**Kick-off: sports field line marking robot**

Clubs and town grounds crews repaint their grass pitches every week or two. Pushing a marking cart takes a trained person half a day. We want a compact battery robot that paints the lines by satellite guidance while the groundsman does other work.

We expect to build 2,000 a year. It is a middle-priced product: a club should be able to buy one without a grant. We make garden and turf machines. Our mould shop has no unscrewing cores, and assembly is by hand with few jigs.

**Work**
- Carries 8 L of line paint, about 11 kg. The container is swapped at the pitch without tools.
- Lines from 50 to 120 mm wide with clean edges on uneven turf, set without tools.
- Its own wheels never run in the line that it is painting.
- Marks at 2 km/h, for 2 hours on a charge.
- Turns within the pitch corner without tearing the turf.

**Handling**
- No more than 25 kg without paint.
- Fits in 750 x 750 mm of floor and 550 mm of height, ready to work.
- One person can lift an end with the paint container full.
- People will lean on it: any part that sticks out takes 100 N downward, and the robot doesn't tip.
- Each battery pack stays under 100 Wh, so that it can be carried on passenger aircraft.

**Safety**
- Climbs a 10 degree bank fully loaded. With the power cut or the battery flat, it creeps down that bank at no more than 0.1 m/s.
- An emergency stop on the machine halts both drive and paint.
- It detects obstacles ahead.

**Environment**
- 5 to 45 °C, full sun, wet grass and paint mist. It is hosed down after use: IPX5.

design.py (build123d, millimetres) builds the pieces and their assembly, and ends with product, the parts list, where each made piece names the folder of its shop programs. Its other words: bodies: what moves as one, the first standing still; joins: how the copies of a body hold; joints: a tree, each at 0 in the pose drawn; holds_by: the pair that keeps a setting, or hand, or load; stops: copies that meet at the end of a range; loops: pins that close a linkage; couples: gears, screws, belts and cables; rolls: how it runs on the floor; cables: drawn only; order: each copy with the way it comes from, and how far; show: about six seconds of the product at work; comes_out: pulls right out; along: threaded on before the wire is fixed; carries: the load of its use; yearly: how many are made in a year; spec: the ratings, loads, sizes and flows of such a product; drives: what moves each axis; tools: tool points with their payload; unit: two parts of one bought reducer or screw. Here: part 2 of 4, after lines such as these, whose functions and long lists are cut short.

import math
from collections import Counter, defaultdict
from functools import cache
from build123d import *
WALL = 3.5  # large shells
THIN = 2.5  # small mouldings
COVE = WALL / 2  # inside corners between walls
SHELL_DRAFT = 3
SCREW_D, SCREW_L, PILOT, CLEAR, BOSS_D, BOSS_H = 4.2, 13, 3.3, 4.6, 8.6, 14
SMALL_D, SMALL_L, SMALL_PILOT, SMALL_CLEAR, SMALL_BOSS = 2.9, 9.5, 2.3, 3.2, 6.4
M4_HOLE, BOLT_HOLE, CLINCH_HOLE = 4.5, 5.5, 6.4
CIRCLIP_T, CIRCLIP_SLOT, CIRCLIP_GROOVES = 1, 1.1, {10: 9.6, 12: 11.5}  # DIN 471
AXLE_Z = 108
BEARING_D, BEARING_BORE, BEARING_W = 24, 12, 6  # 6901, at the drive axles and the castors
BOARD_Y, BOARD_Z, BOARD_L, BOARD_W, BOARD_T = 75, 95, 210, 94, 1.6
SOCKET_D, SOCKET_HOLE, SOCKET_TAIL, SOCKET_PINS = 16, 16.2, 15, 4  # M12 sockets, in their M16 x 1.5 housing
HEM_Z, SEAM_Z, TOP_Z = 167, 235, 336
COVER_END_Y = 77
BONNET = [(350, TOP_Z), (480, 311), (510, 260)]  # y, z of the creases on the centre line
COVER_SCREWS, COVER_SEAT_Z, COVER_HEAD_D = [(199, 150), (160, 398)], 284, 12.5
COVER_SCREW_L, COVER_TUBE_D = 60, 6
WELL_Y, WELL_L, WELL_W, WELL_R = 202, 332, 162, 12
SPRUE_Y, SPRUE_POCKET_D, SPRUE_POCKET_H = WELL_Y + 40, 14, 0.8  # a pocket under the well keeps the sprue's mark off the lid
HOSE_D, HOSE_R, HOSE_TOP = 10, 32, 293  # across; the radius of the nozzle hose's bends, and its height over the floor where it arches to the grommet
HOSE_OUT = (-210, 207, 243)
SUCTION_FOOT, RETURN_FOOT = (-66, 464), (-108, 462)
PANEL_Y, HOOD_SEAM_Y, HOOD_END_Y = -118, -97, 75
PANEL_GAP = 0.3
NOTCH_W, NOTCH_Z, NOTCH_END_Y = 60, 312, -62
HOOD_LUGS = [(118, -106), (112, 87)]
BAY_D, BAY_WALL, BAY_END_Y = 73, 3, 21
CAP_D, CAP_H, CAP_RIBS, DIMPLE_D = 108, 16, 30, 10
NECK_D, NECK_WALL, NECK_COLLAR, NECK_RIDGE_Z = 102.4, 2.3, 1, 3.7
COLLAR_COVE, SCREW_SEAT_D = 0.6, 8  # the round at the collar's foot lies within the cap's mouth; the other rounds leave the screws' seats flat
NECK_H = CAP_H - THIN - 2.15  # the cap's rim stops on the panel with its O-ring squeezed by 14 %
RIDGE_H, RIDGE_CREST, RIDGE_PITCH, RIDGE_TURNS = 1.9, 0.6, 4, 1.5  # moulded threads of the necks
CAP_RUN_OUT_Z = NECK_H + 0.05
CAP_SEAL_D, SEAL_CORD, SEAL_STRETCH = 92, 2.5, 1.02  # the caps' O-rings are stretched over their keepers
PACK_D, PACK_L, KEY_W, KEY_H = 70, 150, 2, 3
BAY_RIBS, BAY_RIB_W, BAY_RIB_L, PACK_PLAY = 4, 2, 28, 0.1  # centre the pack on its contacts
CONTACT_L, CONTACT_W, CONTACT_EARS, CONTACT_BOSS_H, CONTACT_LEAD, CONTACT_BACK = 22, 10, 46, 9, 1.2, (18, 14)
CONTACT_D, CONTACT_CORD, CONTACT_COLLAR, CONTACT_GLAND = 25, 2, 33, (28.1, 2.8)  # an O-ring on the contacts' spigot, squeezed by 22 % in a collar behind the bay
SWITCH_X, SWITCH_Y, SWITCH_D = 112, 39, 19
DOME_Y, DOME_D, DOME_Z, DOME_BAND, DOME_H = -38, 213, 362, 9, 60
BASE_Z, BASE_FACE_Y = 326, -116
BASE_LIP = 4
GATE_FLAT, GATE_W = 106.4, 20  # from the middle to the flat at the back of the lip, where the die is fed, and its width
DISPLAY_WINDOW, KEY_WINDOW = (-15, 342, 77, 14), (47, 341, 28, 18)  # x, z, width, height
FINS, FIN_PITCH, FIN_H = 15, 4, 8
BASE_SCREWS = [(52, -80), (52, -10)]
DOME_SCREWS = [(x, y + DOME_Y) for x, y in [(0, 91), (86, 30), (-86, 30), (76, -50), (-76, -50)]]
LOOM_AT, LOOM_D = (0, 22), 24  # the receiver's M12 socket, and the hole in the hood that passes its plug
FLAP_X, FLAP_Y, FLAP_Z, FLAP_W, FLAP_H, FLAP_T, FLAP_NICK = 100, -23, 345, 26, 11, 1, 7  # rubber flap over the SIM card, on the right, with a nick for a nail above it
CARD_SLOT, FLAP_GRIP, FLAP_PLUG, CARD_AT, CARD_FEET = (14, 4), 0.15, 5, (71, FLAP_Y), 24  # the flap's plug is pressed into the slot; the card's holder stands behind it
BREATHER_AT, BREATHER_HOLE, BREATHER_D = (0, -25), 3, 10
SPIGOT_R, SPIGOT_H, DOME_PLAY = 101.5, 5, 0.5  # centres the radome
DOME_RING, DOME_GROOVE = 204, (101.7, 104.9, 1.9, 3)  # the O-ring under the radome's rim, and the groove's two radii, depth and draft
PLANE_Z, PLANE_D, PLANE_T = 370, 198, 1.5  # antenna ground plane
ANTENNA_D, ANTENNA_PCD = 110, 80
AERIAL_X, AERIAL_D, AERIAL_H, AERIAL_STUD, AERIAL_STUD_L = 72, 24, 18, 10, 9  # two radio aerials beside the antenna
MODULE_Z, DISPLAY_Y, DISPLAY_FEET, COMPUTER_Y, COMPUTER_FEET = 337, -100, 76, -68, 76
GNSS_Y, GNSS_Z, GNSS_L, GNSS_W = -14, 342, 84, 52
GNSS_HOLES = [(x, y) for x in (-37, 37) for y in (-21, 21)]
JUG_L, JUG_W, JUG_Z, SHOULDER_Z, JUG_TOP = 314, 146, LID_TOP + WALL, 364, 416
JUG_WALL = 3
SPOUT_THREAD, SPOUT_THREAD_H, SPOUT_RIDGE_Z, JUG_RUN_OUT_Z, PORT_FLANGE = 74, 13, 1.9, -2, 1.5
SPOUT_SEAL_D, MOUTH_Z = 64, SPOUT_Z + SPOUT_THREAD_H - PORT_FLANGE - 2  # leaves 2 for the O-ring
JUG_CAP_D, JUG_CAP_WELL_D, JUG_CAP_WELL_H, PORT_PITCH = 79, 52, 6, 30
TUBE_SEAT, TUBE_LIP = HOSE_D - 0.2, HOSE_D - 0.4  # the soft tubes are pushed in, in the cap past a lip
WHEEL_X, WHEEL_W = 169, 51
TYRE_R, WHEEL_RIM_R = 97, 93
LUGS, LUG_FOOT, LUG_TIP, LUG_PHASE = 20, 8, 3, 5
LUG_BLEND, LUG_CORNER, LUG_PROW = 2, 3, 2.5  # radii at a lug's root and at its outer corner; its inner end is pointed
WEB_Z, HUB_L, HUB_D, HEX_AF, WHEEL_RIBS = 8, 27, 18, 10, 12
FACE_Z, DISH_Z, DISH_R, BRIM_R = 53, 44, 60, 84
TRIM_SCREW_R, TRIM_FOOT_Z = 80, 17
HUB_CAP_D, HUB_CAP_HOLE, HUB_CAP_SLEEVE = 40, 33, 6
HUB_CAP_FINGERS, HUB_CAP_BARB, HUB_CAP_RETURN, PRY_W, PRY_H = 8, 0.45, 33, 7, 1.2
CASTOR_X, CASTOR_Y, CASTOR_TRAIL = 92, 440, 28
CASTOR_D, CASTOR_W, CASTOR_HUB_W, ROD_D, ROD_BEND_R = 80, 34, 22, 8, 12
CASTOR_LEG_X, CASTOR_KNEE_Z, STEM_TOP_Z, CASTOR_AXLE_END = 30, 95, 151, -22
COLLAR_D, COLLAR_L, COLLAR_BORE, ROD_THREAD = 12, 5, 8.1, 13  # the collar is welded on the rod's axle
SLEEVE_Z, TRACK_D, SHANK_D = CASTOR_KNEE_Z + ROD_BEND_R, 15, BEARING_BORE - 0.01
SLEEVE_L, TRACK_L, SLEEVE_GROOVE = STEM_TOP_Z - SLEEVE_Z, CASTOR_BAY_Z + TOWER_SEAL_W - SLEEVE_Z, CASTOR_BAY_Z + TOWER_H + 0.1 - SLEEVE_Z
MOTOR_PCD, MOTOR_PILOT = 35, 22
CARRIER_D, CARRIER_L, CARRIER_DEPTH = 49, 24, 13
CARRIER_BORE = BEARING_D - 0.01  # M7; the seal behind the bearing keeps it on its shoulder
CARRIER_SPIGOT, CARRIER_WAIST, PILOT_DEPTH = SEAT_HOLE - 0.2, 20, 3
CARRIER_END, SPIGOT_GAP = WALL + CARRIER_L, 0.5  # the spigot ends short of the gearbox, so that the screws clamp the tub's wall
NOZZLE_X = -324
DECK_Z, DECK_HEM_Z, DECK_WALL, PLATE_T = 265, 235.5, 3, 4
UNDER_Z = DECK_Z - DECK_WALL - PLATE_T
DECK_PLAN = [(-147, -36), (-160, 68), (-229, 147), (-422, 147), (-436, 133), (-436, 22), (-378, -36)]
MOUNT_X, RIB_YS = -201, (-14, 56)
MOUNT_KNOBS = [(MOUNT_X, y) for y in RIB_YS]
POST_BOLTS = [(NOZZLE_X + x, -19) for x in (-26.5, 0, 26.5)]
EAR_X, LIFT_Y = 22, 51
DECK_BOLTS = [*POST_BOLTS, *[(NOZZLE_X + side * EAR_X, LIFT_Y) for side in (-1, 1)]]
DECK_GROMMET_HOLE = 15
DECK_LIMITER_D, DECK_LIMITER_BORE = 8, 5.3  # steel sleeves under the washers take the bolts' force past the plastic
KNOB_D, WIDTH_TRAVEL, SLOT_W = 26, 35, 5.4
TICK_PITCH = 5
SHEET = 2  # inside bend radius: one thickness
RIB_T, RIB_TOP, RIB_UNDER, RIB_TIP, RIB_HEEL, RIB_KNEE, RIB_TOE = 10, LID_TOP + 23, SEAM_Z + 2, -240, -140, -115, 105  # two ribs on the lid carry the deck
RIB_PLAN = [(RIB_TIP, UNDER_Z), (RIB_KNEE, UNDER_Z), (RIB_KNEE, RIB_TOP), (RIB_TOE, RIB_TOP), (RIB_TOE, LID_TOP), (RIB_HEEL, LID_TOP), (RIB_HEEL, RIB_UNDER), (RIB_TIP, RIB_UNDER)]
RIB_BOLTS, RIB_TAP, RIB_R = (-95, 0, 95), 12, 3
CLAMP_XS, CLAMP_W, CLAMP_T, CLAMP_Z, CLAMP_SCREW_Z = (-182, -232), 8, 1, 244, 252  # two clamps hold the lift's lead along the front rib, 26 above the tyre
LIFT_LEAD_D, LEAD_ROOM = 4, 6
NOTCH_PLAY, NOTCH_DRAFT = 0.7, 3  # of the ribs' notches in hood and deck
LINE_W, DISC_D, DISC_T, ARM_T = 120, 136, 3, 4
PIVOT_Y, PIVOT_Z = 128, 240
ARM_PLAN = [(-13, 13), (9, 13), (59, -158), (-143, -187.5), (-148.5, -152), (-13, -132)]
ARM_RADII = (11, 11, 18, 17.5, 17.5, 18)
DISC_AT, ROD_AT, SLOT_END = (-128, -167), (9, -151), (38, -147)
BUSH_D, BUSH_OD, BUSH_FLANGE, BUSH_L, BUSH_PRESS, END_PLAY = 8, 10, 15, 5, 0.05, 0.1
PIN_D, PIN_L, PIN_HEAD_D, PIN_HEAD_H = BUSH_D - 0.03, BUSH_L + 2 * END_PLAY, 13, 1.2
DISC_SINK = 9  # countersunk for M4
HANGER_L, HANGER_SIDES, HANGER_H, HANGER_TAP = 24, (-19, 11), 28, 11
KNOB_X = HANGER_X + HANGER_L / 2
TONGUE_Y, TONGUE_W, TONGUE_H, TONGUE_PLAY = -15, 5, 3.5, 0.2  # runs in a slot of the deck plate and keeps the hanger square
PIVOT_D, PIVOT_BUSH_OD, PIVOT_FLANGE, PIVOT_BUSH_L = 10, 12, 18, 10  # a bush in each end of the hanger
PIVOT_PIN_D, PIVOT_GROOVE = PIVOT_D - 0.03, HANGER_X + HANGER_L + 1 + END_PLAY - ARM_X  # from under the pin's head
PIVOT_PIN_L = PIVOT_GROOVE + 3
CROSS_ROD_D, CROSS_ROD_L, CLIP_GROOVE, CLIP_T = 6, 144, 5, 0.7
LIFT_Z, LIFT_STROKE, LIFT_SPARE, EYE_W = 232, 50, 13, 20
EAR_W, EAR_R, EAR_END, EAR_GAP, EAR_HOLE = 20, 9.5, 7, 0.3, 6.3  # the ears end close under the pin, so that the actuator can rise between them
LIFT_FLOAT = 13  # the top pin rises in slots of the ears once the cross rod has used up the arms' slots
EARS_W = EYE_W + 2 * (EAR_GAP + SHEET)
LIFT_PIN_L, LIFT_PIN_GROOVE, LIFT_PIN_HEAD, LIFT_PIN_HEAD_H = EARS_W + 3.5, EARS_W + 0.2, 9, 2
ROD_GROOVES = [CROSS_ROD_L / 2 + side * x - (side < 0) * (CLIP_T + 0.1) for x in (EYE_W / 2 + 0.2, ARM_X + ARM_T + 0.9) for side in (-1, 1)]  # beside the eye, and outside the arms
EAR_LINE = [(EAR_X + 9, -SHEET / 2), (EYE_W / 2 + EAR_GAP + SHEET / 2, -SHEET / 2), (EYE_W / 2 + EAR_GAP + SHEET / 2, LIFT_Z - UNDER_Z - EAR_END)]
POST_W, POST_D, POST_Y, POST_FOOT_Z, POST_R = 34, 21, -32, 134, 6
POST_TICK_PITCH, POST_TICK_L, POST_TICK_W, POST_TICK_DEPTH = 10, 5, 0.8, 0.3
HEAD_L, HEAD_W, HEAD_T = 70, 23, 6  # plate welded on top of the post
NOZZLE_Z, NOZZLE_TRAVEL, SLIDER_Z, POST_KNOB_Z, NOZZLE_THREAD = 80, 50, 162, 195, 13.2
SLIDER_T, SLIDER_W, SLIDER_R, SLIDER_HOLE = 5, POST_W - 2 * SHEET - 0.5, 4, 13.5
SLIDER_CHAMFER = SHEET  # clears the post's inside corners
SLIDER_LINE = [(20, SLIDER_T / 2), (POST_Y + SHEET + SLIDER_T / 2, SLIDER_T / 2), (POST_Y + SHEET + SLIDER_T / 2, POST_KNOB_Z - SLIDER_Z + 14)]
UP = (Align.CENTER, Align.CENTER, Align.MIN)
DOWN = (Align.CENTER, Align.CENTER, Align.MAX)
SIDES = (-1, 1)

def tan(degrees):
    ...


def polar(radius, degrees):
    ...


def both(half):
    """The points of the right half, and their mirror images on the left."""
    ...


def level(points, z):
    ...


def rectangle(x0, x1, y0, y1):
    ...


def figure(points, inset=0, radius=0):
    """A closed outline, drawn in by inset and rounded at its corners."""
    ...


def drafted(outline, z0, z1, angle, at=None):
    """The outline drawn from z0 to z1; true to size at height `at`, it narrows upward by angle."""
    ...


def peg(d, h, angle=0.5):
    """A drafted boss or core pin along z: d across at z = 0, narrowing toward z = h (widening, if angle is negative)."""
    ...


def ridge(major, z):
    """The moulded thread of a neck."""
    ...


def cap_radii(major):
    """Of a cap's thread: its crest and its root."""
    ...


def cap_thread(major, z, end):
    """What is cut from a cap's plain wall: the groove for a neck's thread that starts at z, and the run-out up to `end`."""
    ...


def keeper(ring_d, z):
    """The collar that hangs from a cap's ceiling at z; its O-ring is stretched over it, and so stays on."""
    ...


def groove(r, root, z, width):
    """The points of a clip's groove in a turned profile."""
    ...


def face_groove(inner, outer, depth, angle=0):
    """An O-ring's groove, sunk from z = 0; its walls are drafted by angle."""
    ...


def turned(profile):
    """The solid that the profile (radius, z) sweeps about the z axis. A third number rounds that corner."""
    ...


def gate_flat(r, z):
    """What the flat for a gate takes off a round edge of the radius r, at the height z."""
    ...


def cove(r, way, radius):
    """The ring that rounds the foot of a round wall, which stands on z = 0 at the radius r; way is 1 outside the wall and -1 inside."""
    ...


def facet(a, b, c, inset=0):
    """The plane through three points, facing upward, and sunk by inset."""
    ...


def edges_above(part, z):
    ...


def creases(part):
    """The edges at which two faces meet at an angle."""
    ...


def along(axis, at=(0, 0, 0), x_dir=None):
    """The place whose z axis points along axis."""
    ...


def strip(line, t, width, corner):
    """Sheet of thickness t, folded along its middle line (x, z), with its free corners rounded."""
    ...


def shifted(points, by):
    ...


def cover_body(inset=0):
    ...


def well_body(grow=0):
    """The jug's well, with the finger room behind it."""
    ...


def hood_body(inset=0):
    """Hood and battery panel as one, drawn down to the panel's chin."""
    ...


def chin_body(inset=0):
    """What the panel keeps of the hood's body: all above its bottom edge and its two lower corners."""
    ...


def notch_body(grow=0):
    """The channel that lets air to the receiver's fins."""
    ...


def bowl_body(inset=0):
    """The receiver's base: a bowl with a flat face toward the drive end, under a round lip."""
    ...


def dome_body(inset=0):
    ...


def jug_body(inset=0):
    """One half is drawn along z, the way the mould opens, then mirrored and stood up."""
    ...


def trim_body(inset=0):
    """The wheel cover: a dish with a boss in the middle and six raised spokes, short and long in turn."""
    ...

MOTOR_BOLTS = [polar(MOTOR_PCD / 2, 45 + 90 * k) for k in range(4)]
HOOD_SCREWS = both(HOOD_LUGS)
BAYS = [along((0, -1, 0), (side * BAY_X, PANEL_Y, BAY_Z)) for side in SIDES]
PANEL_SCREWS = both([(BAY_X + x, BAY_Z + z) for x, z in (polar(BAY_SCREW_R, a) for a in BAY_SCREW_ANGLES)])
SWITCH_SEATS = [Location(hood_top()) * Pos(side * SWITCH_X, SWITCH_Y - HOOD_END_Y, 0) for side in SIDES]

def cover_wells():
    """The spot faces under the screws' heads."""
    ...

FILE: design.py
def cover_notches():
    """Openings in the cover's lower edge: for the nozzle hose, and over the hood's rear lugs and their screws."""
    hose = figure([(-11, -12), (11, -12), (9, HOSE_D / 2 + 1), (-9, HOSE_D / 2 + 1)], 0, 5)
    lug = figure([(-11, -4), (11, -4), (10, WALL + 0.5), (-10, WALL + 0.5)], 0, 1)
    return [extrude(along((1, 0, 0), HOSE_OUT, (0, 1, 0)) * hose, amount=16, both=True),
            *[extrude(along((0, -1, 0), (side * HOOD_LUGS[1][0], COVER_END_Y, SEAM_Z)) * lug, amount=8, both=True) for side in SIDES]]


def make_cover():
    with BuildPart() as outside:
        add(cover_body())
        add(well_body(), mode=Mode.SUBTRACT)
        rim = [e for f in outside.faces().group_by(Axis.Z)[-1] for wire in f.inner_wires() for e in wire.edges()]
        fillet(rim, 3)
        with Locations(*level(both(COVER_SCREWS), COVER_SEAT_Z)):
            add(peg(COVER_HEAD_D + 0.5, -WALL, -10))
    with BuildPart() as inner:  # screw tubes and the seat of the strainer's tube
        with Locations(*level(both(COVER_SCREWS), SEAM_Z)):
            add(peg(COVER_TUBE_D + 2 * THIN, COVER_SEAT_Z - SEAM_Z, -0.5))
        with Locations(*level(both(COVER_SCREWS), COVER_SEAT_Z - WALL)):
            add(peg(COVER_HEAD_D + 2 * THIN, 10, -5))
        with Locations((*SUCTION_FOOT, BONNET[1][1] - 12)):
            add(peg(HOSE_D + 2 * THIN, 20, -0.5))
    with BuildPart() as room:
        add(cover_body(WALL))
        add(well_body(WALL), mode=Mode.SUBTRACT)
        fillet([e for f in room.faces().group_by(Axis.Z)[-1] for wire in f.inner_wires() for e in wire.edges()], COVE)
        add(inner.part, mode=Mode.SUBTRACT)
    with BuildPart() as cover:
        add(outside.part)
        add(room.part, mode=Mode.SUBTRACT)
        add(split(well_body(WALL), Plane.XY.offset(SEAM_Z + 5), Keep.BOTTOM, mode=Mode.PRIVATE) - well_body())
        add([*cover_wells(), *cover_notches()], mode=Mode.SUBTRACT)
        with Locations(*level(both(COVER_SCREWS), SEAM_Z)):
            add(peg(COVER_TUBE_D, COVER_SEAT_Z - SEAM_Z + 1, 0.8), mode=Mode.SUBTRACT)
        with Locations((*SUCTION_FOOT, BONNET[1][1])):
            Cylinder(TUBE_SEAT / 2, 40, mode=Mode.SUBTRACT)
        with Locations((*RETURN_FOOT, BONNET[1][1])):
            Cylinder(HOSE_D / 2 + 0.4, 20, mode=Mode.SUBTRACT)
        with Locations(*[(side * (WELL_L / 2 - 13), WELL_Y, JUG_Z) for side in SIDES]):  # drains, clear of the lid
            Cylinder(3, WALL, align=DOWN, mode=Mode.SUBTRACT)
        with Locations((0, SPRUE_Y, JUG_Z - WALL)):
            add(peg(SPRUE_POCKET_D, SPRUE_POCKET_H, 60), mode=Mode.SUBTRACT)
    return cover.part


@cache
def hood_room(more=0):
    """The room inside the hood: behind its bulkhead, under the receiver's bed and the air channel."""
    with BuildPart() as room:
        add(hood_body(WALL - more))
        split(bisect_by=Plane(origin=(0, HOOD_SEAM_Y + 3 - more, SEAM_Z), z_dir=(0, 1, -tan(0.5))), keep=Keep.TOP)
        add(split(bowl_body(more - 1 - WALL), Plane.XY.offset(BASE_Z - WALL + more), Keep.TOP, mode=Mode.PRIVATE), mode=Mode.SUBTRACT)
        add(notch_body(WALL - more), mode=Mode.SUBTRACT)
        bulkhead = [e for e in edges_above(room.part, SEAM_Z) if e.bounding_box().max.Y < HOOD_SEAM_Y + 2 * WALL]
        channel = [e for e in room.edges() if abs((e @ 0.5).Z - BASE_Z + WALL - more) < 0.01 and (e @ 0.5).Y < NOTCH_END_Y + 2 * WALL and e.geom_type == GeomType.LINE]
        fillet([*bulkhead, *channel], COVE)
    return room.part


def rib_notches():
    """Where the outrigger's ribs and the lift's lead pass through the hood's wall and the deck's."""
    foot, (side, top), (lead_side, lead_top) = SEAM_Z - 4, (RIB_T / 2 + NOTCH_PLAY, UNDER_Z + 0.5), (RIB_T / 2 + LEAD_ROOM, CLAMP_Z + 4)
    outline = figure(both([(side + (top - foot) * tan(NOTCH_DRAFT), foot), (side, top)]))
    beside = figure([(0, foot), (lead_side + (lead_top - foot) * tan(NOTCH_DRAFT), foot), (lead_side, lead_top), (0, lead_top)])
    return [extrude(along((1, 0, 0), (RIB_HEEL - 35, y, 0), (0, 1, 0)) * notch, amount=48) for y, notch in zip(RIB_YS, (outline, outline + beside))]


def make_hood():
    with BuildPart() as hood:
        add(hood_body())
        split(bisect_by=Plane.XY.offset(SEAM_Z), keep=Keep.TOP)
        split(bisect_by=Plane.XZ.offset(-HOOD_SEAM_Y), keep=Keep.BOTTOM)
        for (x, y), (y0, y1) in zip(HOOD_LUGS, [(-6, 11), (-14, 7)]):
            for side in SIDES:
                add(drafted(figure(rectangle(side * (x - 7), side * (x + 7), y + y0, y + y1), 0, 1.5), SEAM_Z, SEAM_Z + 3, 3))
        add([hood_room(), notch_body(), *rib_notches()], mode=Mode.SUBTRACT)
        add(split(bowl_body(-1), Plane.XY.offset(BASE_Z), Keep.TOP, mode=Mode.PRIVATE), mode=Mode.SUBTRACT)
        with Locations(*[along((0, -1, 0), (x, HOOD_SEAM_Y, z)) for x, z in PANEL_SCREWS]):  # bosses that the panel is screwed to
            add(peg(SMALL_BOSS + 0.4, HOOD_SEAM_Y - PANEL_Y - WALL))
            add(peg(SMALL_PILOT - 0.2, HOOD_SEAM_Y - PANEL_Y, -0.5), mode=Mode.SUBTRACT)
        with Locations(*BAYS):
            add(Pos(0, 0, PANEL_Y - HOOD_SEAM_Y + 1) * peg(BAY_D + 2 * BAY_WALL + 0.6, -6, 1), mode=Mode.SUBTRACT)
        with Locations(*[(seat * Pos(0, 0, -WALL / 2)).position for seat in SWITCH_SEATS]):
            add(Pos(0, 0, -4) * peg(SWITCH_D + 0.4, 8, -0.5), mode=Mode.SUBTRACT)
        with Locations(*level(HOOD_SCREWS, SEAM_Z), *level(both(BASE_SCREWS), BASE_Z)):
            Cylinder(CLEAR / 2, 10, mode=Mode.SUBTRACT)
        for place, d in ((LOOM_AT, LOOM_D), (BREATHER_AT, 2 * BREATHER_HOLE)):
            with Locations((*place, BASE_Z + 1)):
                add(peg(d + 0.2, -WALL - 2, 1), mode=Mode.SUBTRACT)
    return hood.part


@cache
def panel_room(more=0):
    with BuildPart() as room:
        add(hood_body(WALL - more))
        add(chin_body(WALL - more), mode=Mode.INTERSECT)
        add(notch_body(WALL - more), mode=Mode.SUBTRACT)
        fillet([e for e in creases(room.part) if e.bounding_box().max.Y < PANEL_Y + WALL + 0.1], COVE)
    return room.part


def bay_rib():
    """Stands on the bay's floor, on +x, and ends in a ramp."""
    crest, wall = PACK_D / 2 + PACK_PLAY, BAY_D / 2
    with BuildPart() as rib:
        add(drafted(figure(rectangle(crest, wall, -BAY_RIB_W / 2, BAY_RIB_W / 2)), 0, BAY_RIB_L, 0.55))
        split(bisect_by=facet((crest, 0, BAY_RIB_L - 8), (crest, 1, BAY_RIB_L - 8), (wall, 0, BAY_RIB_L)), keep=Keep.BOTTOM)
    return rib.part

def contact_room():
    """The bore through a bay's collar and floor; z = 0 at its mouth, where a lead-in takes the O-ring into its gland."""
    bore, gland, width, through = CONTACT_D / 2 + 0.15, CONTACT_GLAND[0] / 2, CONTACT_GLAND[1], CONTACT_BOSS_H + BAY_WALL
    return turned([(0, 0), (gland + 0.4, 0), (gland, 0.7), (gland, width), (bore + 0.1, width), (bore, through), (0, through)])


def make_panel():
    """The face with the two battery bays."""
    depth, root, bore, floor = BAY_END_Y - PANEL_Y, NECK_D / 2 - RIDGE_H, BAY_D / 2, BAY_D / 2 - (BAY_END_Y - PANEL_Y) * tan(0.5)
    screws = [along((0, 1, 0), (x, PANEL_Y, z)) for x, z in PANEL_SCREWS]
    with BuildPart() as coves:  # inside the necks, and round the bays' roots
        with Locations(*BAYS):
            add([cove(root - NECK_WALL - 0.14, -1, NECK_WALL / 2), Pos(0, 0, -WALL) * Rot(180, 0, 0) * cove(bore + BAY_WALL - WALL * tan(0.5), 1, BAY_WALL / 2)])
        with Locations(*screws):
            Cylinder(SCREW_SEAT_D / 2, 4 * WALL, mode=Mode.SUBTRACT)
    with BuildPart() as panel:
        add(hood_body())
        add(chin_body(), mode=Mode.INTERSECT)
        split(bisect_by=Plane.XZ.offset(PANEL_GAP - HOOD_SEAM_Y), keep=Keep.TOP)
        add([panel_room(), notch_body()], mode=Mode.SUBTRACT)
        with Locations(*BAYS):
            add(turned([(root - NECK_WALL - 0.15, -1), (NECK_D / 2 + 1, -1), (NECK_D / 2 + 1, 0), (NECK_D / 2 + 0.05, 0, COLLAR_COVE), (NECK_D / 2, NECK_COLLAR),
                        (root, NECK_COLLAR, NECK_WALL / 2), (root, NECK_H), (root - NECK_WALL, NECK_H)]))
            add(ridge(NECK_D, NECK_RIDGE_Z))
            add(turned([(0, 0), (bore + BAY_WALL, 0), (floor + BAY_WALL, -depth - BAY_WALL, 1.5 * BAY_WALL), (0, -depth - BAY_WALL)]))
            add(turned([(0, 0), (bore, 0), (floor, -depth, BAY_WALL / 2), (0, -depth)]), mode=Mode.SUBTRACT)
            key = figure(rectangle(-KEY_W / 2, KEY_W / 2, PACK_D / 2 - KEY_H + 0.5, BAY_D / 2))
            add(drafted(key, -depth, 30 - depth, 0.5, at=30 - depth))  # turns the pack to its contacts
            with PolarLocations(0, BAY_RIBS, 180 / BAY_RIBS):
                add(Pos(0, 0, -depth) * bay_rib())
            with Locations((0, 0, -depth - BAY_WALL - CONTACT_BOSS_H)):
                add(peg(CONTACT_COLLAR, CONTACT_BOSS_H, -0.5))
                add(Pos(0, 0, CONTACT_BOSS_H) * Rot(180, 0, 0) * cove(CONTACT_COLLAR / 2 + CONTACT_BOSS_H * tan(0.5), 1, BAY_WALL / 2))
                add(contact_room(), mode=Mode.SUBTRACT)
            with Locations(*[(side * CONTACT_EARS / 2, 0, -depth - BAY_WALL) for side in SIDES]):
                add(peg(SMALL_BOSS, -CONTACT_BOSS_H))
                Cylinder(SMALL_PILOT / 2, CONTACT_BOSS_H, align=DOWN, mode=Mode.SUBTRACT)
        add(coves.solids())
        with Locations(*screws):
            Cylinder(SMALL_CLEAR / 2, WALL, align=UP, mode=Mode.SUBTRACT)
    return panel.part


def battery_cap_moulding():
    radius, (crest, root), top, pack = CAP_D / 2, cap_radii(NECK_D), CAP_H - THIN, PACK_L + PANEL_Y - BAY_END_Y + 0.2
    with BuildPart() as cap:
        add(turned([(root + 0.3, 0), (radius, 0), (radius - 0.3, CAP_H - 3), (radius - 3.5, CAP_H), (0, CAP_H), (0, top), (crest - 0.07, top),
                    (crest + 0.05, NECK_COLLAR + 1), (root + 0.2, NECK_COLLAR + 0.1)]))
        add(keeper(CAP_SEAL_D, top))
        add(turned([(24, top), (24.2, pack), (25.6, pack), (25.8, top)]))  # holds the pack home
        rib = drafted(figure(rectangle(radius - 2, radius + 1, -1.5, 1.5), 0, 1.2), 0, CAP_H - 4, 1)
        with PolarLocations(0, CAP_RIBS):
            add(rib)
        with Locations((0, 0, CAP_H + DIMPLE_D + 2)):
            Sphere(DIMPLE_D + 3, mode=Mode.SUBTRACT)
    return cap.part


def make_battery_cap():
    """z = 0 at its open rim."""
    with BuildPart() as cap:
        add(battery_cap_moulding())
        for cut in cap_thread(NECK_D, NECK_RIDGE_Z, CAP_RUN_OUT_Z):
            add(cut, mode=Mode.SUBTRACT)
    return cap.part


# ---------------------------------------------------------------- receiver

MODULE_SCREWS = [*both([(DISPLAY_FEET / 2, DISPLAY_Y), (COMPUTER_FEET / 2, COMPUTER_Y)]), *shifted([(0, side * CARD_FEET / 2) for side in SIDES], CARD_AT)]
GNSS_SCREWS = shifted(GNSS_HOLES, (0, GNSS_Y))
WINDOWS = [(DISPLAY_WINDOW, DISPLAY_WINDOW[3] / 2 - 0.5), (KEY_WINDOW, 4)]
PANE_T, PANE_SUNK = 1.5, 1
FLAP = along((1, 0, 0), (FLAP_X, FLAP_Y, FLAP_Z), (0, 1, 0))


def flap_prism(width, height, radius, start, end, rise=0):
    """Runs outward through the base's wall at the flap, and widens that way."""
    outline = figure(rectangle(-width / 2, width / 2, rise - height / 2, rise + height / 2), 0, radius)
    return FLAP * drafted(outline, start, end, -3, at=0)


def base_wells(more=0):
    """What opens to the base's underside: the wells of the radome's screws, and the pilot holes of its own."""
    return [*[Pos(x, y, PLANE_Z - THIN + more) * peg(6.4 + 2 * more, BASE_Z - PLANE_Z, -1.5) for x, y in DOME_SCREWS],
            *[Pos(x, y, BASE_Z - 1) * peg(PILOT + 0.5 + 2 * more, 12 + more, 1.5) for x, y in both(BASE_SCREWS)]]


@cache
def base_room(more=0):
    with BuildPart() as room:
        add(bowl_body(THIN - more))
        add(Pos(0, DOME_Y, DOME_Z) * peg(DOME_D, 10))
        add(Pos(0, DOME_Y, DOME_Z + SPIGOT_H + 1) * peg(2 * (SPIGOT_R + more) - 3.8, -44, 2), mode=Mode.INTERSECT)
    return room.part


def make_receiver_base():
    with BuildPart() as bosses:
        with Locations(*level(DOME_SCREWS, PLANE_Z)):
            add(peg(10.6, BASE_Z - PLANE_Z, -1.5))
        add([bowl_body(THIN / 2), Pos(0, DOME_Y, DOME_Z) * peg(DOME_D, 20)], mode=Mode.INTERSECT)
    with BuildPart() as base:
        add(bowl_body())
        with Locations((0, DOME_Y, DOME_Z)):
            add(drafted(figure(rectangle(-GATE_W / 2, GATE_W / 2, SPIGOT_R, GATE_FLAT)), -BASE_LIP, 0, -0.5, at=0))
            add(turned([(0, 0), (SPIGOT_R, 0), (SPIGOT_R - 0.15, SPIGOT_H - 1.5), (SPIGOT_R - 0.7, SPIGOT_H), (0, SPIGOT_H)]))
            add(face_groove(*DOME_GROOVE), mode=Mode.SUBTRACT)
        add(base_room(), mode=Mode.SUBTRACT)
        add(bosses.part.solids())
        with Locations(*level(both(BASE_SCREWS), BASE_Z + 1)):
            add(peg(BOSS_D + 0.4, 12, 1.5))
        for points, z in ((MODULE_SCREWS, MODULE_Z), (GNSS_SCREWS, GNSS_Z)):
            with Locations(*level(points, z)):
                add(peg(SMALL_BOSS, BASE_Z + 1 - z, -1.5))
                add(peg(SMALL_PILOT + 0.4, -8.8, 1.5), mode=Mode.SUBTRACT)
        fin = drafted(figure(rectangle(-1.15, 1.15, BASE_FACE_Y + 3, NOTCH_END_Y - 8)), BASE_Z - FIN_H, BASE_Z, -2.5, at=BASE_Z)
        with GridLocations(FIN_PITCH, 0, FINS, 1):
            add(fin)
        add(base_wells(), mode=Mode.SUBTRACT)
        with Locations(*level(DOME_SCREWS, PLANE_Z)):
            Cylinder(SMALL_CLEAR / 2, THIN, align=DOWN, mode=Mode.SUBTRACT)
        for place, d in ((LOOM_AT, SOCKET_HOLE), (BREATHER_AT, BREATHER_HOLE)):
            with Locations((*place, BASE_Z - 1)):
                add(peg(d, THIN + 2, -3), mode=Mode.SUBTRACT)
        for (x, z, width, height), r in WINDOWS:
            place = along((0, -1, 0), (x, BASE_FACE_Y, z))
            add(place * drafted(figure(rectangle(-width / 2, width / 2, -height / 2, height / 2), 0, r), -PANE_T - PANE_SUNK, 0, -3, at=-PANE_T - PANE_SUNK), mode=Mode.SUBTRACT)
            add(place * drafted(figure(rectangle(-width / 2, width / 2, -height / 2, height / 2), 2, r - 2), -6, 0, -3, at=-PANE_T), mode=Mode.SUBTRACT)
        for pocket in (flap_prism(FLAP_W, FLAP_H, 2, -8, 8), flap_prism(FLAP_NICK, 5, 2, -8, 8, FLAP_H / 2 - 0.5)):
            add(pocket - bowl_body(FLAP_T), mode=Mode.SUBTRACT)
        add(flap_prism(*CARD_SLOT, 1.5, -6, 8), mode=Mode.SUBTRACT)
    return base.part


def make_card_flap():
    """Lies flush in the base's side; its plug seals the slot."""
    with BuildPart() as flap:
        add(flap_prism(FLAP_W - 0.4, FLAP_H - 0.4, 1.8, -8, 8))
        add(bowl_body(), mode=Mode.INTERSECT)
        add(bowl_body(FLAP_T), mode=Mode.SUBTRACT)
        add(flap_prism(*[size + 2 * FLAP_GRIP for size in CARD_SLOT], 1.5 + FLAP_GRIP, -FLAP_PLUG, 8) & bowl_body(FLAP_T / 2))
    return flap.part


def pane(window, r):
    with BuildPart() as glass:
        with BuildSketch():
            RectangleRounded(window[2] - 0.4, window[3] - 0.4, r - 0.2)
        extrude(amount=PANE_T)
    return glass.part


def make_display_window():
    return pane(*WINDOWS[0])


def make_key_window():
    return pane(*WINDOWS[1])


def make_radome():
    screws, foot = shifted(DOME_SCREWS, (0, -DOME_Y)), PLANE_Z + PLANE_T - DOME_Z
    with BuildPart() as bosses:
        with Locations(*level(screws, foot)):
            add(peg(SMALL_BOSS, 30, -0.5))
        add(dome_body(THIN / 2), mode=Mode.INTERSECT)
    with BuildPart() as dome:
        add(dome_body())
        add(dome_body(THIN) & peg(2 * (SPIGOT_R + DOME_PLAY), DOME_H, 1), mode=Mode.SUBTRACT)  # the rim is thicker, to cover the O-ring
        add(bosses.part.solids())
        with Locations(*level(screws, foot)):
            add(peg(SMALL_PILOT + 0.05, 19), mode=Mode.SUBTRACT)
    return dome.part


def make_ground_plane():
    with BuildPart() as plane:
        with BuildSketch():
            Circle(PLANE_D / 2)
            Circle(6, mode=Mode.SUBTRACT)  # antenna lead
            with GridLocations(2 * AERIAL_X, 0, 2, 1):
                Circle(AERIAL_STUD / 2 + 0.2, mode=Mode.SUBTRACT)
            with Locations(*shifted(DOME_SCREWS, (0, -DOME_Y)), *[polar(ANTENNA_PCD / 2, 90 * k) for k in range(4)]):
                Circle(3.4 / 2, mode=Mode.SUBTRACT)
        extrude(amount=PLANE_T)
    return plane.part


def make_gnss_board():
    with BuildPart() as board:
        with BuildSketch():
            RectangleRounded(GNSS_L, GNSS_W, 3)
            with Locations(*GNSS_HOLES):
                Circle(SMALL_CLEAR / 2, mode=Mode.SUBTRACT)
        extrude(amount=BOARD_T)
    return board.part


# ---------------------------------------------------------------- jug

def make_jug():
    with BuildPart() as jug:
        add(jug_body())
        add(jug_body(JUG_WALL), mode=Mode.SUBTRACT)
    return jug.part


def make_port_plate():
    """Lies on the spout's O-ring, and stands still while the cap turns. Two ports take the tubes; a pinhole lets air in."""
    edge, well, floor = cap_radii(SPOUT_THREAD)[0] - 0.25, JUG_CAP_WELL_D / 2, THIN - JUG_CAP_WELL_H
    with BuildPart() as plate:
        add(turned([(edge, -PORT_FLANGE), (edge, 0), (well, 0), (well - 0.3, floor), (0, floor), (0, floor - THIN), (well + 1.7, floor - THIN), (well + 2, -PORT_FLANGE)]))
        add(keeper(SPOUT_SEAL_D, -PORT_FLANGE))
        with Locations(*[(side * PORT_PITCH / 2, 0, floor) for side in SIDES]):
            add(peg(HOSE_D + 4.4, -8))
            add(turned([(0, 0), (TUBE_LIP / 2, 0), (TUBE_LIP / 2, -1), (TUBE_SEAT / 2, -1.5), (TUBE_SEAT / 2 + 0.07, -8), (0, -8)]), mode=Mode.SUBTRACT)
        with Locations((0, 18, floor)):
            Cylinder(0.75, THIN, align=DOWN, mode=Mode.SUBTRACT)
        add(gate_flat(edge, 0), mode=Mode.SUBTRACT)
    return plate.part


def jug_cap_moulding():
    radius, (crest, root), well, rim = JUG_CAP_D / 2, cap_radii(SPOUT_THREAD), JUG_CAP_WELL_D / 2, 0.3 - SPOUT_THREAD_H
    with BuildPart() as cap:
        add(turned([(root + 0.2, rim), (radius, rim), (radius - 0.3, THIN), (well + 0.1, THIN), (well, 0), (crest - 0.07, 0), (crest + 0.05, rim + 0.8)]))
        fillet(cap.edges().group_by(Axis.Z)[-1], 1.5)
    return cap.part


def make_jug_cap():
    """A screw ring; z = 0 where it bears on the port plate."""
    with BuildPart() as cap:
        add(jug_cap_moulding())
        for cut in cap_thread(SPOUT_THREAD, SPOUT_RIDGE_Z - SPOUT_THREAD_H, JUG_RUN_OUT_Z):
            add(cut, mode=Mode.SUBTRACT)
    return cap.part


# ---------------------------------------------------------------- drive wheels, z outward from the wheel's inner face

TRIM_SCREWS = [polar(TRIM_SCREW_R, 120 * k) for k in range(3)]


def wheel_wells():
    return [Pos(x, y, TRIM_FOOT_Z - 3) * peg(9.6, -8, -2) for x, y in TRIM_SCREWS]


def make_wheel():
    rim, hub, web = WHEEL_RIM_R, HUB_D / 2, WEB_Z + WALL
    with BuildPart() as wheel:
        add(turned([(0, 1), (hub, 1), (hub + 0.2, WEB_Z, COVE), (rim - 4.5, WEB_Z, COVE), (rim - 3, 0), (rim - 0.1, 0), (rim, WEB_Z), (rim - 0.4, WHEEL_W - 2),
                    (rim - 3.2, WHEEL_W - 2), (rim - 3.6, web, COVE), (hub + 0.2, web, COVE), (hub, HUB_L + WALL), (0, HUB_L + WALL)]))
        rib = drafted(figure(rectangle(hub - 1, rim - 2, -1.1, 1.1)), web - 1, HUB_L + WALL - 1, 0.5)
        with PolarLocations(0, WHEEL_RIBS, 180 / WHEEL_RIBS):
            add(rib)
        with Locations(*level(TRIM_SCREWS, TRIM_FOOT_Z)):
            add(peg(14.6, web - 1 - TRIM_FOOT_Z, -2))
            Cylinder(CLEAR / 2, 3, align=DOWN, mode=Mode.SUBTRACT)
        add(wheel_wells(), mode=Mode.SUBTRACT)
        with BuildSketch():
            RegularPolygon(HEX_AF / 2 + 0.05, 6, major_radius=False)
        extrude(amount=HUB_L, mode=Mode.SUBTRACT)
        add(turned([(0, 0), (7.2, 0), (4.9, 2.3), (0, 2.3)]), mode=Mode.SUBTRACT)  # lead-in
        Cylinder(6.4 / 2, WHEEL_W, align=UP, mode=Mode.SUBTRACT)
    return wheel.part


def make_tread():
    """Two staggered rows of lugs, moulded over the wheel's rim."""
    rim, middle = WHEEL_RIM_R, WHEEL_W / 2
    root, foot = TYRE_R - 0.7, LUG_FOOT / 2 + LUG_BLEND
    half = [(TYRE_R - 2, foot), (root, foot), (root, LUG_FOOT / 2), (AXLE_Z, LUG_TIP / 2)]
    with BuildPart() as lug:
        with BuildSketch() as section:
            add(figure([*half, *[(x, -y) for x, y in reversed(half)]]))
            fillet([section.vertices().sort_by_distance((root, side * LUG_FOOT / 2, 0))[0] for side in SIDES], LUG_BLEND)
        extrude(amount=middle)
        split(bisect_by=facet((TYRE_R, 0, middle), (TYRE_R, 1, middle), (AXLE_Z, 0, middle - 1.5)), keep=Keep.BOTTOM)
        fillet(lug.edges().filter_by(Axis.Y).group_by(Axis.X)[-1].sort_by(Axis.Z)[-1], LUG_CORNER)
        loft([Pos(0, 0, z) * figure([(root, -wide), (tip, -narrow), (tip, narrow), (root, wide)])
              for z, wide, narrow, tip in ((0, LUG_FOOT / 2, LUG_TIP / 2, AXLE_Z), (-LUG_PROW, 0.8, 0.3, AXLE_Z - 5))], ruled=True)
    with BuildPart() as tread:
        add(turned([(rim - 0.1, 0), (TYRE_R - 0.4, 0), (TYRE_R, middle), (TYRE_R - 0.4, WHEEL_W), (rim + 0.8, WHEEL_W), (rim + 0.7, WHEEL_W - 2), (rim - 0.4, WHEEL_W - 2), (rim, WEB_Z)]))
        with PolarLocations(0, LUGS):
            add(Pos(0, 0, middle) * lug.part)
        with PolarLocations(0, LUGS, 180 / LUGS):
            add(Pos(0, 0, middle) * Rot(180, 0, 0) * lug.part)
    return tread.part


def make_wheel_cover():
    with BuildPart() as cover:
        add(trim_body())
        add(trim_body(THIN), mode=Mode.SUBTRACT)
        add(turned([(WHEEL_RIM_R - 4, 0), (TYRE_R, 0), (TYRE_R, WHEEL_W - 2), (WHEEL_RIM_R - 4, WHEEL_W - 2)]), mode=Mode.SUBTRACT)  # sits on the rim
        with Locations(*level(TRIM_SCREWS, FACE_Z - 1)):
            add(peg(BOSS_D + 0.2, TRIM_FOOT_Z + 1 - FACE_Z))
        with Locations(*level(TRIM_SCREWS, TRIM_FOOT_Z)):
            add(peg(PILOT + 0.1, WHEEL_W), mode=Mode.SUBTRACT)
        with Locations((0, 0, FACE_Z - 3 - HUB_CAP_SLEEVE)):  # sleeve that the hub cap snaps behind
            add(peg(HUB_CAP_HOLE + 3, HUB_CAP_SLEEVE - 1, -1))
            add(peg(HUB_CAP_HOLE, HUB_CAP_SLEEVE + 1, -0.5), mode=Mode.SUBTRACT)
        with Locations(Rot(0, 0, 30) * Pos(HUB_CAP_HOLE / 2 + 1.3, 0, FACE_Z - 3 - PRY_H)):  # a blade goes under the hub cap here
            Box(6, PRY_W, PRY_H, align=(Align.MIN, Align.CENTER, Align.MIN), mode=Mode.SUBTRACT)
        add(gate_flat(WHEEL_RIM_R + 0.5, WHEEL_W), mode=Mode.SUBTRACT)
    return cover.part


def hub_cap_slits():
    slit = drafted(figure(rectangle(HUB_CAP_HOLE / 2 - 3, HUB_CAP_HOLE / 2 + 1.5, -1, 1)), -HUB_CAP_SLEEVE - 6, 0, 2, at=0)
    return [Rot(0, 0, 360 * k / HUB_CAP_FINGERS) * slit for k in range(HUB_CAP_FINGERS)]


def hub_cap_body():
    radius, collar, barb = HUB_CAP_D / 2, HUB_CAP_HOLE / 2 - 0.1, 0.15 - HUB_CAP_SLEEVE
    tip = HUB_CAP_HOLE / 2 + HUB_CAP_BARB
    crest = barb - (tip - collar) / tan(HUB_CAP_RETURN)
    return turned([(0, 2), (radius - 1, 2), (radius, 1), (radius, 0), (collar, 0), (collar, barb), (tip, crest), (tip - 0.05, crest - 0.4), (collar - 0.2, crest - 3),
                   (collar - 1, crest - 3), (collar - 1.15, 0), (0, 0)])


def make_hub_cap():
    """z = 0 on the cover's boss. Its slit collar snaps behind the sleeve, and lets go when the cap is prised off."""
    with BuildPart() as cap:
        add(hub_cap_body())
        add(hub_cap_slits(), mode=Mode.SUBTRACT)
    return cap.part


def make_bearing_carrier():
    """z = 0 on the gearbox's face. Bore: 6901 bearing and 12 x 24 shaft seal."""
    radius, end, bore = CARRIER_D / 2, CARRIER_END, CARRIER_BORE / 2
    spigot, pilot, waist = CARRIER_SPIGOT / 2, MOTOR_PILOT / 2, CARRIER_WAIST / 2
    with BuildPart() as carrier:
        add(turned([(pilot + 0.3, SPIGOT_GAP), (spigot - 0.5, SPIGOT_GAP), (spigot, SPIGOT_GAP + 0.5), (spigot, WALL), (radius, WALL), (radius, end - 0.5), (radius - 0.5, end),
                    (bore + 0.5, end), (bore, end - 0.5), (bore, end - CARRIER_DEPTH), (waist, end - CARRIER_DEPTH), (waist, PILOT_DEPTH), (pilot, PILOT_DEPTH), (pilot, SPIGOT_GAP + 0.3)]))
        with Locations(*MOTOR_BOLTS):
            Cylinder(M4_HOLE / 2, end, align=UP, mode=Mode.SUBTRACT)
    return carrier.part


# ---------------------------------------------------------------- castors, about the foot of the stem's axis

def castor_path(side):
    leg = (side * CASTOR_LEG_X, -CASTOR_TRAIL)
    return [(0, 0, STEM_TOP_Z), (0, 0, CASTOR_KNEE_Z), (*leg, CASTOR_KNEE_Z), (*leg, CASTOR_D / 2), (side * CASTOR_AXLE_END, -CASTOR_TRAIL, CASTOR_D / 2)]


def make_castor_rod_right():
    with BuildPart() as rod:
        with BuildLine() as path:
            FilletPolyline(*castor_path(1), radius=ROD_BEND_R)
        with BuildSketch(Plane.XY.offset(STEM_TOP_Z)):
            Circle(ROD_D / 2)
        sweep(path=path.wire())
    return rod.part


def make_castor_rod_left():
    with BuildPart() as rod:
        add(mirror(make_castor_rod_right(), Plane.YZ, mode=Mode.PRIVATE))
    return rod.part


def make_castor_collar():
    bore = COLLAR_BORE / 2
    return turned([(bore + 0.3, 0), (COLLAR_D / 2 - 0.3, 0), (COLLAR_D / 2, 0.3), (COLLAR_D / 2, COLLAR_L), (bore, COLLAR_L), (bore, 0.3)])


def make_castor_sleeve():
    """z = 0 at its foot. The seal runs on the track, the bearings sit on the shank, and a circlip keeps it in them."""
    bore, track, shank, root = COLLAR_BORE / 2, TRACK_D / 2, SHANK_D / 2, CIRCLIP_GROOVES[BEARING_BORE] / 2
    return turned([(bore, 0), (track - 0.5, 0), (track, 0.5), (track, TRACK_L - 1.5), (track - 0.5, TRACK_L), (shank, TRACK_L),
                   *groove(shank, root, SLEEVE_GROOVE, CIRCLIP_SLOT), (shank, SLEEVE_L - 0.5), (shank - 0.5, SLEEVE_L), (bore, SLEEVE_L)])


# ---------------------------------------------------------------- outrigger

def width_slot(side):
    """The middle of the slot that sets one disc's side of the line."""
    return NOZZLE_X + side * (KNOB_X - WIDTH_TRAVEL / 2), PIVOT_Y


def deck_holes(at_bolts=BOLT_HOLE):
    with BuildSketch() as holes:
        with Locations(*DECK_BOLTS):
            Circle(at_bolts / 2)
        with Locations(*MOUNT_KNOBS):
            Circle(BOLT_HOLE / 2)
        with Locations((NOZZLE_X, 0)):
            Circle(DECK_GROMMET_HOLE / 2)
        with Locations(*map(width_slot, SIDES)):
            SlotCenterToCenter(WIDTH_TRAVEL, SLOT_W)
    return holes.sketch


@cache
def deck_body(inset=0):
    with BuildPart() as body:
        add(drafted(figure(DECK_PLAN, inset, 14 - inset), DECK_HEM_Z - inset, DECK_Z - inset, SHELL_DRAFT, at=DECK_Z))
        fillet(body.edges().group_by(Axis.Z)[-1], 4.5 - inset)
    return body.part


def make_deck():
    with BuildPart() as deck:
        add(deck_body())
        add([deck_body(DECK_WALL), *rib_notches()], mode=Mode.SUBTRACT)
        extrude(Pos(0, 0, DECK_Z) * deck_holes(DECK_LIMITER_D + 0.2), amount=-DECK_WALL, mode=Mode.SUBTRACT)
        with Locations(*[(*width_slot(side), DECK_Z) for side in SIDES]):  # scale of the line width
            with Locations((0, 11.5)), GridLocations(TICK_PITCH, 0, WIDTH_TRAVEL // TICK_PITCH + 1, 1):
                Box(1, 4, 0.4, align=DOWN, mode=Mode.SUBTRACT)
    return deck.part


def make_deck_plate():
    with BuildPart() as plate:
        with BuildSketch():
            add(figure(DECK_PLAN, DECK_WALL + 1.5, 10))
            add(deck_holes(), mode=Mode.SUBTRACT)
            with Locations(*shifted(map(width_slot, SIDES), (0, TONGUE_Y))):  # guides of the hangers
                SlotCenterToCenter(WIDTH_TRAVEL + HANGER_L + 1, TONGUE_W + TONGUE_PLAY, mode=Mode.SUBTRACT)
        extrude(amount=PLATE_T)
    return plate.part


def make_rib():
    """Stands across the lid and reaches out from under the hood; the deck is clamped on it. Drawn lying flat."""
    with BuildPart() as rib:
        extrude(figure(RIB_PLAN, 0, RIB_R), amount=RIB_T)
        with Locations(*[along((0, 1, 0), (x, RIB_TOP, RIB_T / 2)) for x in RIB_BOLTS]):
            Hole(M4_HOLE / 2)
        with Locations(along((0, 1, 0), (MOUNT_X, UNDER_Z, RIB_T / 2))):  # M5 for the knob
            Hole(5 / 2, RIB_TAP)
            Hole(4.2 / 2)
        with Locations(*[(x, CLAMP_SCREW_Z, RIB_T) for x in CLAMP_XS]):  # M3 for the lead's clamps
            Hole(3 / 2)
    return rib.part

def hanger_section():
    """y from the pivot, z from the deck plate's underside."""
    (back, front), left, right = HANGER_SIDES, TONGUE_Y - TONGUE_W / 2, TONGUE_Y + TONGUE_W / 2
    return [(back, -HANGER_H), (front, -HANGER_H), (front, 0), (right, 0), (right, TONGUE_H - 0.5), (right - 0.5, TONGUE_H), (left + 0.5, TONGUE_H), (left, TONGUE_H - 0.5), (left, 0), (back, 0)]


def make_arm_hanger():
    """Origin on its top, under the knob."""
    with BuildPart() as hanger:
        extrude(Plane.YZ * figure(hanger_section()), amount=HANGER_L / 2, both=True)
        with Locations(along((1, 0, 0), (HANGER_L / 2, 0, PIVOT_Z - UNDER_Z))):  # 12 H7
            Hole(PIVOT_BUSH_OD / 2)
        Hole(5 / 2, HANGER_TAP)  # M5 for the knob
        Hole(4.2 / 2, UNDER_Z - PIVOT_Z)
    return hanger.part


def make_pivot_pin():
    """z = 0 under its head, which is welded on the arm's inner face."""
    r, head = PIVOT_PIN_D / 2, PIN_HEAD_D / 2
    return turned([(0, -PIN_HEAD_H), (head - 0.3, -PIN_HEAD_H), (head, 0.3 - PIN_HEAD_H), (head, 0), (r, 0), *groove(r, CIRCLIP_GROOVES[PIVOT_D] / 2, PIVOT_GROOVE, CIRCLIP_SLOT),
                   (r, PIVOT_PIN_L - 0.5), (r - 0.5, PIVOT_PIN_L), (0, PIVOT_PIN_L)])


def make_arm():
    """Origin on the pivot. The cross rod lifts it by the near end of the slot, and leaves it free to ride over bumps."""
    with BuildPart() as arm:
        with BuildSketch() as outline:
            add(figure(ARM_PLAN))
            for corner, radius in zip(ARM_PLAN, ARM_RADII):
                fillet(outline.vertices().sort_by_distance((*corner, 0))[0], radius)
            Circle(PIVOT_D / 2, mode=Mode.SUBTRACT)
            with Locations(DISC_AT):
                Circle(BUSH_OD / 2, mode=Mode.SUBTRACT)
            SlotCenterPoint((Vector(ROD_AT) + Vector(SLOT_END)) / 2, ROD_AT, CROSS_ROD_D + 0.3, mode=Mode.SUBTRACT)
        extrude(amount=ARM_T)
    return arm.part


def make_disc():
    """z = 0 on the face toward the spray."""
    with BuildPart() as disc:
        Cylinder(DISC_D / 2, DISC_T, align=UP)
        with Locations(along((0, 0, -1))):
            CounterSinkHole(M4_HOLE / 2, DISC_SINK / 2, counter_sink_angle=90)
    return disc.part


def make_axle_pin():
    """Axle of a disc, tapped M4; z = 0 at the end that is screwed down."""
    shank, head, end = PIN_D / 2, PIN_HEAD_D / 2, PIN_L + PIN_HEAD_H
    return turned([(2, 0), (shank - 0.3, 0), (shank, 0.3), (shank, PIN_L), (head, PIN_L), (head, end - 0.3), (head - 0.3, end), (2, end)])


def grooved(length, grooves, head=0):
    """Profile of a 6 mm pin with grooves for DIN 6799 clips that begin at the given heights."""
    r, root, width = CROSS_ROD_D / 2, CLIP_GROOVE / 2, CLIP_T + 0.1
    start = [(0, -LIFT_PIN_HEAD_H), (head / 2, -LIFT_PIN_HEAD_H), (head / 2, 0), (r, 0)] if head else [(0, 0), (r - 0.5, 0), (r, 0.5)]
    return [*start, *[p for z in sorted(grooves) for p in groove(r, root, z, width)], (r, length - 0.5), (r - 0.5, length), (0, length)]


def make_cross_rod():
    return turned(grooved(CROSS_ROD_L, ROD_GROOVES))


def make_lift_pin():
    return turned(grooved(LIFT_PIN_L, [LIFT_PIN_GROOVE], LIFT_PIN_HEAD))


def make_lift_ear():
    """Origin under the deck plate, on the actuator's middle."""
    with BuildPart() as ear:
        add(strip(EAR_LINE, SHEET, EAR_W, EAR_R))
        with Locations((EAR_X, 0)):
            Cylinder(CLINCH_HOLE / 2, SHEET, align=DOWN, mode=Mode.SUBTRACT)
        with BuildSketch(along((1, 0, 0), (0, 0, LIFT_Z + LIFT_FLOAT / 2 - UNDER_Z))):
            SlotOverall(LIFT_FLOAT + CROSS_ROD_D, EAR_HOLE)
        extrude(amount=EARS_W, mode=Mode.SUBTRACT)
    return ear.part


def make_nozzle_post():
    """A channel; origin under the deck plate, over the nozzle."""
    x, y, end = POST_W / 2 - SHEET / 2, POST_Y + SHEET / 2, POST_Y + POST_D
    with BuildPart() as post:
        with BuildSketch(Plane.XY.offset(POST_FOOT_Z - UNDER_Z)):
            with BuildLine():
                FilletPolyline((-x, end), (-x, y), (x, y), (x, end), radius=1.5 * SHEET)
            trace(line_width=SHEET)
        extrude(amount=UNDER_Z - HEAD_T - POST_FOOT_Z)
        fillet(post.edges().filter_by(Axis.X).group_by(Axis.Z)[0].group_by(Axis.Y)[-1], POST_R)
        with Locations((-POST_W / 2, end, POST_KNOB_Z - NOZZLE_TRAVEL / 2 - UNDER_Z)):  # scale of the nozzle's height
            with Locations(*[(0, 0, z) for z in range(-NOZZLE_TRAVEL // 2, NOZZLE_TRAVEL // 2 + 1, POST_TICK_PITCH)]):
                Box(POST_TICK_DEPTH, POST_TICK_L, POST_TICK_W, align=(Align.MIN, Align.MAX, Align.CENTER), mode=Mode.SUBTRACT)
        with BuildSketch(Plane.XZ.offset(-POST_Y)):
            with Locations((0, POST_KNOB_Z - NOZZLE_TRAVEL / 2 - UNDER_Z)):
                SlotCenterToCenter(NOZZLE_TRAVEL, SLOT_W, rotation=90)
        extrude(amount=-SHEET, mode=Mode.SUBTRACT)
    return post.part


def make_post_head():
    """Origin on its underside, over the nozzle."""
    with BuildPart() as head:
        extrude(figure(rectangle(-HEAD_L / 2, HEAD_L / 2, POST_Y, POST_Y + HEAD_W), 0, 3), amount=HEAD_T)
        with Locations(*level(shifted(POST_BOLTS, (-NOZZLE_X, 0)), HEAD_T)):  # M5
            Hole(5 / 2)
    return head.part


def make_nozzle_slider():
    """Origin on the nozzle's axis."""
    with BuildPart() as slider:
        add(strip(SLIDER_LINE, SLIDER_T, SLIDER_W, SLIDER_R))
        with BuildSketch():
            with Locations(*[(POST_Y + SHEET, side * SLIDER_W / 2) for side in SIDES]):
                RegularPolygon(SLIDER_CHAMFER, 4)
        extrude(amount=SLIDER_LINE[-1][1], mode=Mode.SUBTRACT)
        Cylinder(SLIDER_HOLE / 2, SLIDER_T, align=UP, mode=Mode.SUBTRACT)  # G1/4
        with Locations(along((1, 0, 0), (POST_Y, 0, POST_KNOB_Z - SLIDER_Z))):
            Cylinder(5 / 2, 10, align=UP, mode=Mode.SUBTRACT)  # M5 for the knob
    return slider.part


# ---------------------------------------------------------------- standard parts

CLINCH_THREAD = 6.5


def ring(bore, outside, z0, z1):
    return turned(rectangle(bore / 2, outside / 2, z0, z1))


def hexagon(across_flats, z0, z1):
    with BuildPart() as prism:
        with BuildSketch(Plane.XY.offset(z0)):
            RegularPolygon(across_flats / 2, 6, major_radius=False)
        extrude(amount=z1 - z0)
    return prism.part


def tapping_screw(d, length):
    head, high = 0.95 * d, 0.83 * d
    with BuildPart() as screw:
        add(turned([(0, -length), (0.1 * d, -length), (d / 2, 0.8 * d - length), (d / 2, 0), (head, 0), (head, 0.58 * high), (0.65 * head, high), (0, high)]))
        with Locations((0, 0, high)), PolarLocations(0, 2, 0, 180):
            Box(d, d / 4, d / 2, align=DOWN, mode=Mode.SUBTRACT)
    return screw.part


def socket_screw(d, length, head, key, key_z):
    """head: its profile (radius, z), from the shank outward and up."""
    with BuildPart() as screw:
        add(turned([(0, -length), (0.39 * d, -length), (d / 2, 0.12 * d - length), *head, (0, head[-1][1])]))
        add(hexagon(key, key_z, head[-1][1]), mode=Mode.SUBTRACT)
    return screw.part


def cap_screw(d, length):
    head, key = {4: (3.5, 3), 5: (4.25, 4), 6: (5, 5)}[d]
    return socket_screw(d, length, [(d / 2, 0), (head, 0), (head, d - 0.4), (head - 0.4, d)], key, 0.4 * d)


def button_screw(d, length):
    return socket_screw(d, length, [(d / 2, 0), (0.95 * d, 0), (0.95 * d, 0.1 * d), (0.75 * d, 0.36 * d), (0.4 * d, 0.55 * d)], {3: 2, 4: 2.5}[d], 0.2 * d)


def make_lid_screw():
    """z = 0 under its captive sealing washer."""
    with BuildPart() as screw:
        add(Pos(0, 0, 1) * button_screw(4, 12))
        Cylinder(11 / 2, 1, align=UP)
    return screw.part


def make_cover_screw():
    r, head = SCREW_D / 2, COVER_HEAD_D / 2
    with BuildPart() as screw:
        with BuildSketch(Plane.XZ):
            with BuildLine():
                Polyline((2, 3), (0, 3), (0, -COVER_SCREW_L), (0.4, -COVER_SCREW_L), (r, 3.4 - COVER_SCREW_L), (r, 0), (head, 0), (head, 0.7))
                RadiusArc((head, 0.7), (2, 3), -7)
            make_face()
        revolve(axis=Axis.Z)
        add(hexagon(3, 0.8, 3), mode=Mode.SUBTRACT)
    return screw.part


def make_disc_screw():
    return socket_screw(4, 8, [(2, -2.48), (4.48, 0)], 2.5, -1.5)


def make_deck_bolt():
    with BuildPart() as bolt:
        add(hexagon(8, 0, 3.5))
        add(turned([(0, 0), (4, 0), (4.7, 0.5), (4.7, 3), (4, 3.5), (0, 3.5)]), mode=Mode.INTERSECT)
        add(turned([(0, -16), (1.9, -16), (2.5, -15.4), (2.5, 0), (0, 0)]))
    return bolt.part


def nut(bore, across_flats, height, collar=0):
    with BuildPart() as body:
        add(hexagon(across_flats, 0, height))
        if collar:
            add(turned([(0, height), (0.47 * across_flats, height), (0.47 * across_flats, height + collar / 2), (0.4 * across_flats, height + collar), (0, height + collar)]))
        Cylinder(bore / 2, height + collar, align=UP, mode=Mode.SUBTRACT)
    return body.part


def clinch_nut(d, hole, body):
    """Self-clinching and blind, so that no water passes; z = 0 on the sheet's face."""
    barrel = d / 2 + 0.6
    return turned([(d / 2, -0.9), (hole / 2, -0.9), (hole / 2, 0), (body / 2, 0), (body / 2, 3), (barrel, 3), (barrel, 10.3), (0, 10.3), (0, CLINCH_THREAD), (d / 2, CLINCH_THREAD)])


def make_e_clip():
    with BuildPart() as clip:
        with BuildSketch():
            Circle(5.5)
            Circle(CLIP_GROOVE / 2, mode=Mode.SUBTRACT)
            add(figure([(0, -2.05), (3, -2.05), (6, -3.2), (6, 3.2), (3, 2.05), (0, 2.05)]), mode=Mode.SUBTRACT)
        extrude(amount=CLIP_T)
    return clip.part


def circlip(d, lug=3.3, back=1.8):
    """DIN 471, as it sits in its groove."""
    r = CIRCLIP_GROOVES[d] / 2
    with BuildPart() as clip:
        with BuildSketch():
            with Locations((0, 0.2 * back)):
                Circle(r + 0.8 * back)
            Rectangle(0.84 * d, r + lug, align=(Align.CENTER, Align.MAX))
            Circle(r + lug, mode=Mode.INTERSECT)
            Circle(r, mode=Mode.SUBTRACT)
            Rectangle(0.26 * d, r + lug, align=(Align.CENTER, Align.MAX), mode=Mode.SUBTRACT)
            with Locations(*both([(0.27 * d, -r - 0.7)])):
                Circle(0.07 * d, mode=Mode.SUBTRACT)
        extrude(amount=CIRCLIP_T)
    return clip.part


def make_lead_clamp():
    """A P-clip; z = 0 on the rib, the origin at its screw, the lead along x."""
    r, drop = LIFT_LEAD_D / 2 + CLAMP_T, CLAMP_SCREW_Z - CLAMP_Z
    with BuildPart() as clamp:
        with BuildSketch():
            Circle(CLAMP_W / 2)
            Rectangle(CLAMP_W, drop, align=(Align.CENTER, Align.MAX))
            Circle(SMALL_CLEAR / 2, mode=Mode.SUBTRACT)
        extrude(amount=CLAMP_T)
        with Locations(along((1, 0, 0), (0, -drop, r))):
            Cylinder(r, CLAMP_W)
            Cylinder(LIFT_LEAD_D / 2, CLAMP_W, mode=Mode.SUBTRACT)
    return clamp.part


def bearing_rings(bore, outside, width):
    split_at = bore / 2 + 0.16 * (outside - bore)
    shield = outside / 2 - 0.11 * (outside - bore)
    outer = [(split_at + 0.2, 0.3), (shield, 0.3), (shield, 0), (outside / 2, 0), (outside / 2, width), (shield, width), (shield, width - 0.3), (split_at + 0.2, width - 0.3)]
    return ring(bore, 2 * split_at, 0, width), turned(outer)


def o_ring(middle_d, cord):
    with BuildPart() as seal:
        Torus(middle_d / 2, cord / 2)
    return seal.part


def grommet(bore, hole, outside, under, panel):
    """z = 0 on the panel's upper face."""
    r, groove, rim, lip = bore / 2, hole / 2, outside / 2, under / 2
    return turned([(r, -panel - 2), (lip - 1, -panel - 2), (lip, -panel), (groove, -panel), (groove, 0), (rim, 0), (rim - 0.5, 2), (r, 2)])


def lip_seal(shaft, width):
    """Its closed face is at z = width."""
    lip, outside = shaft / 2 - 0.2, BEARING_D / 2
    return turned([(outside - 1.2, 0), (outside, 0), (outside, width), (lip + 0.6, width), (lip, 2.5), (lip + 0.6, 1), (lip + 2, 1), (lip + 2, width - 1.5), (outside - 1.2, width - 1.5)])


def flanged_bush(bore, outside, flange, length, t=1):
    """z = 0 on the flange's outer face."""
    return turned([(bore / 2, 0), (flange / 2, 0), (flange / 2, t), (outside / 2, t), (outside / 2, length - 0.5), (outside / 2 - 0.3, length), (bore / 2, length)])
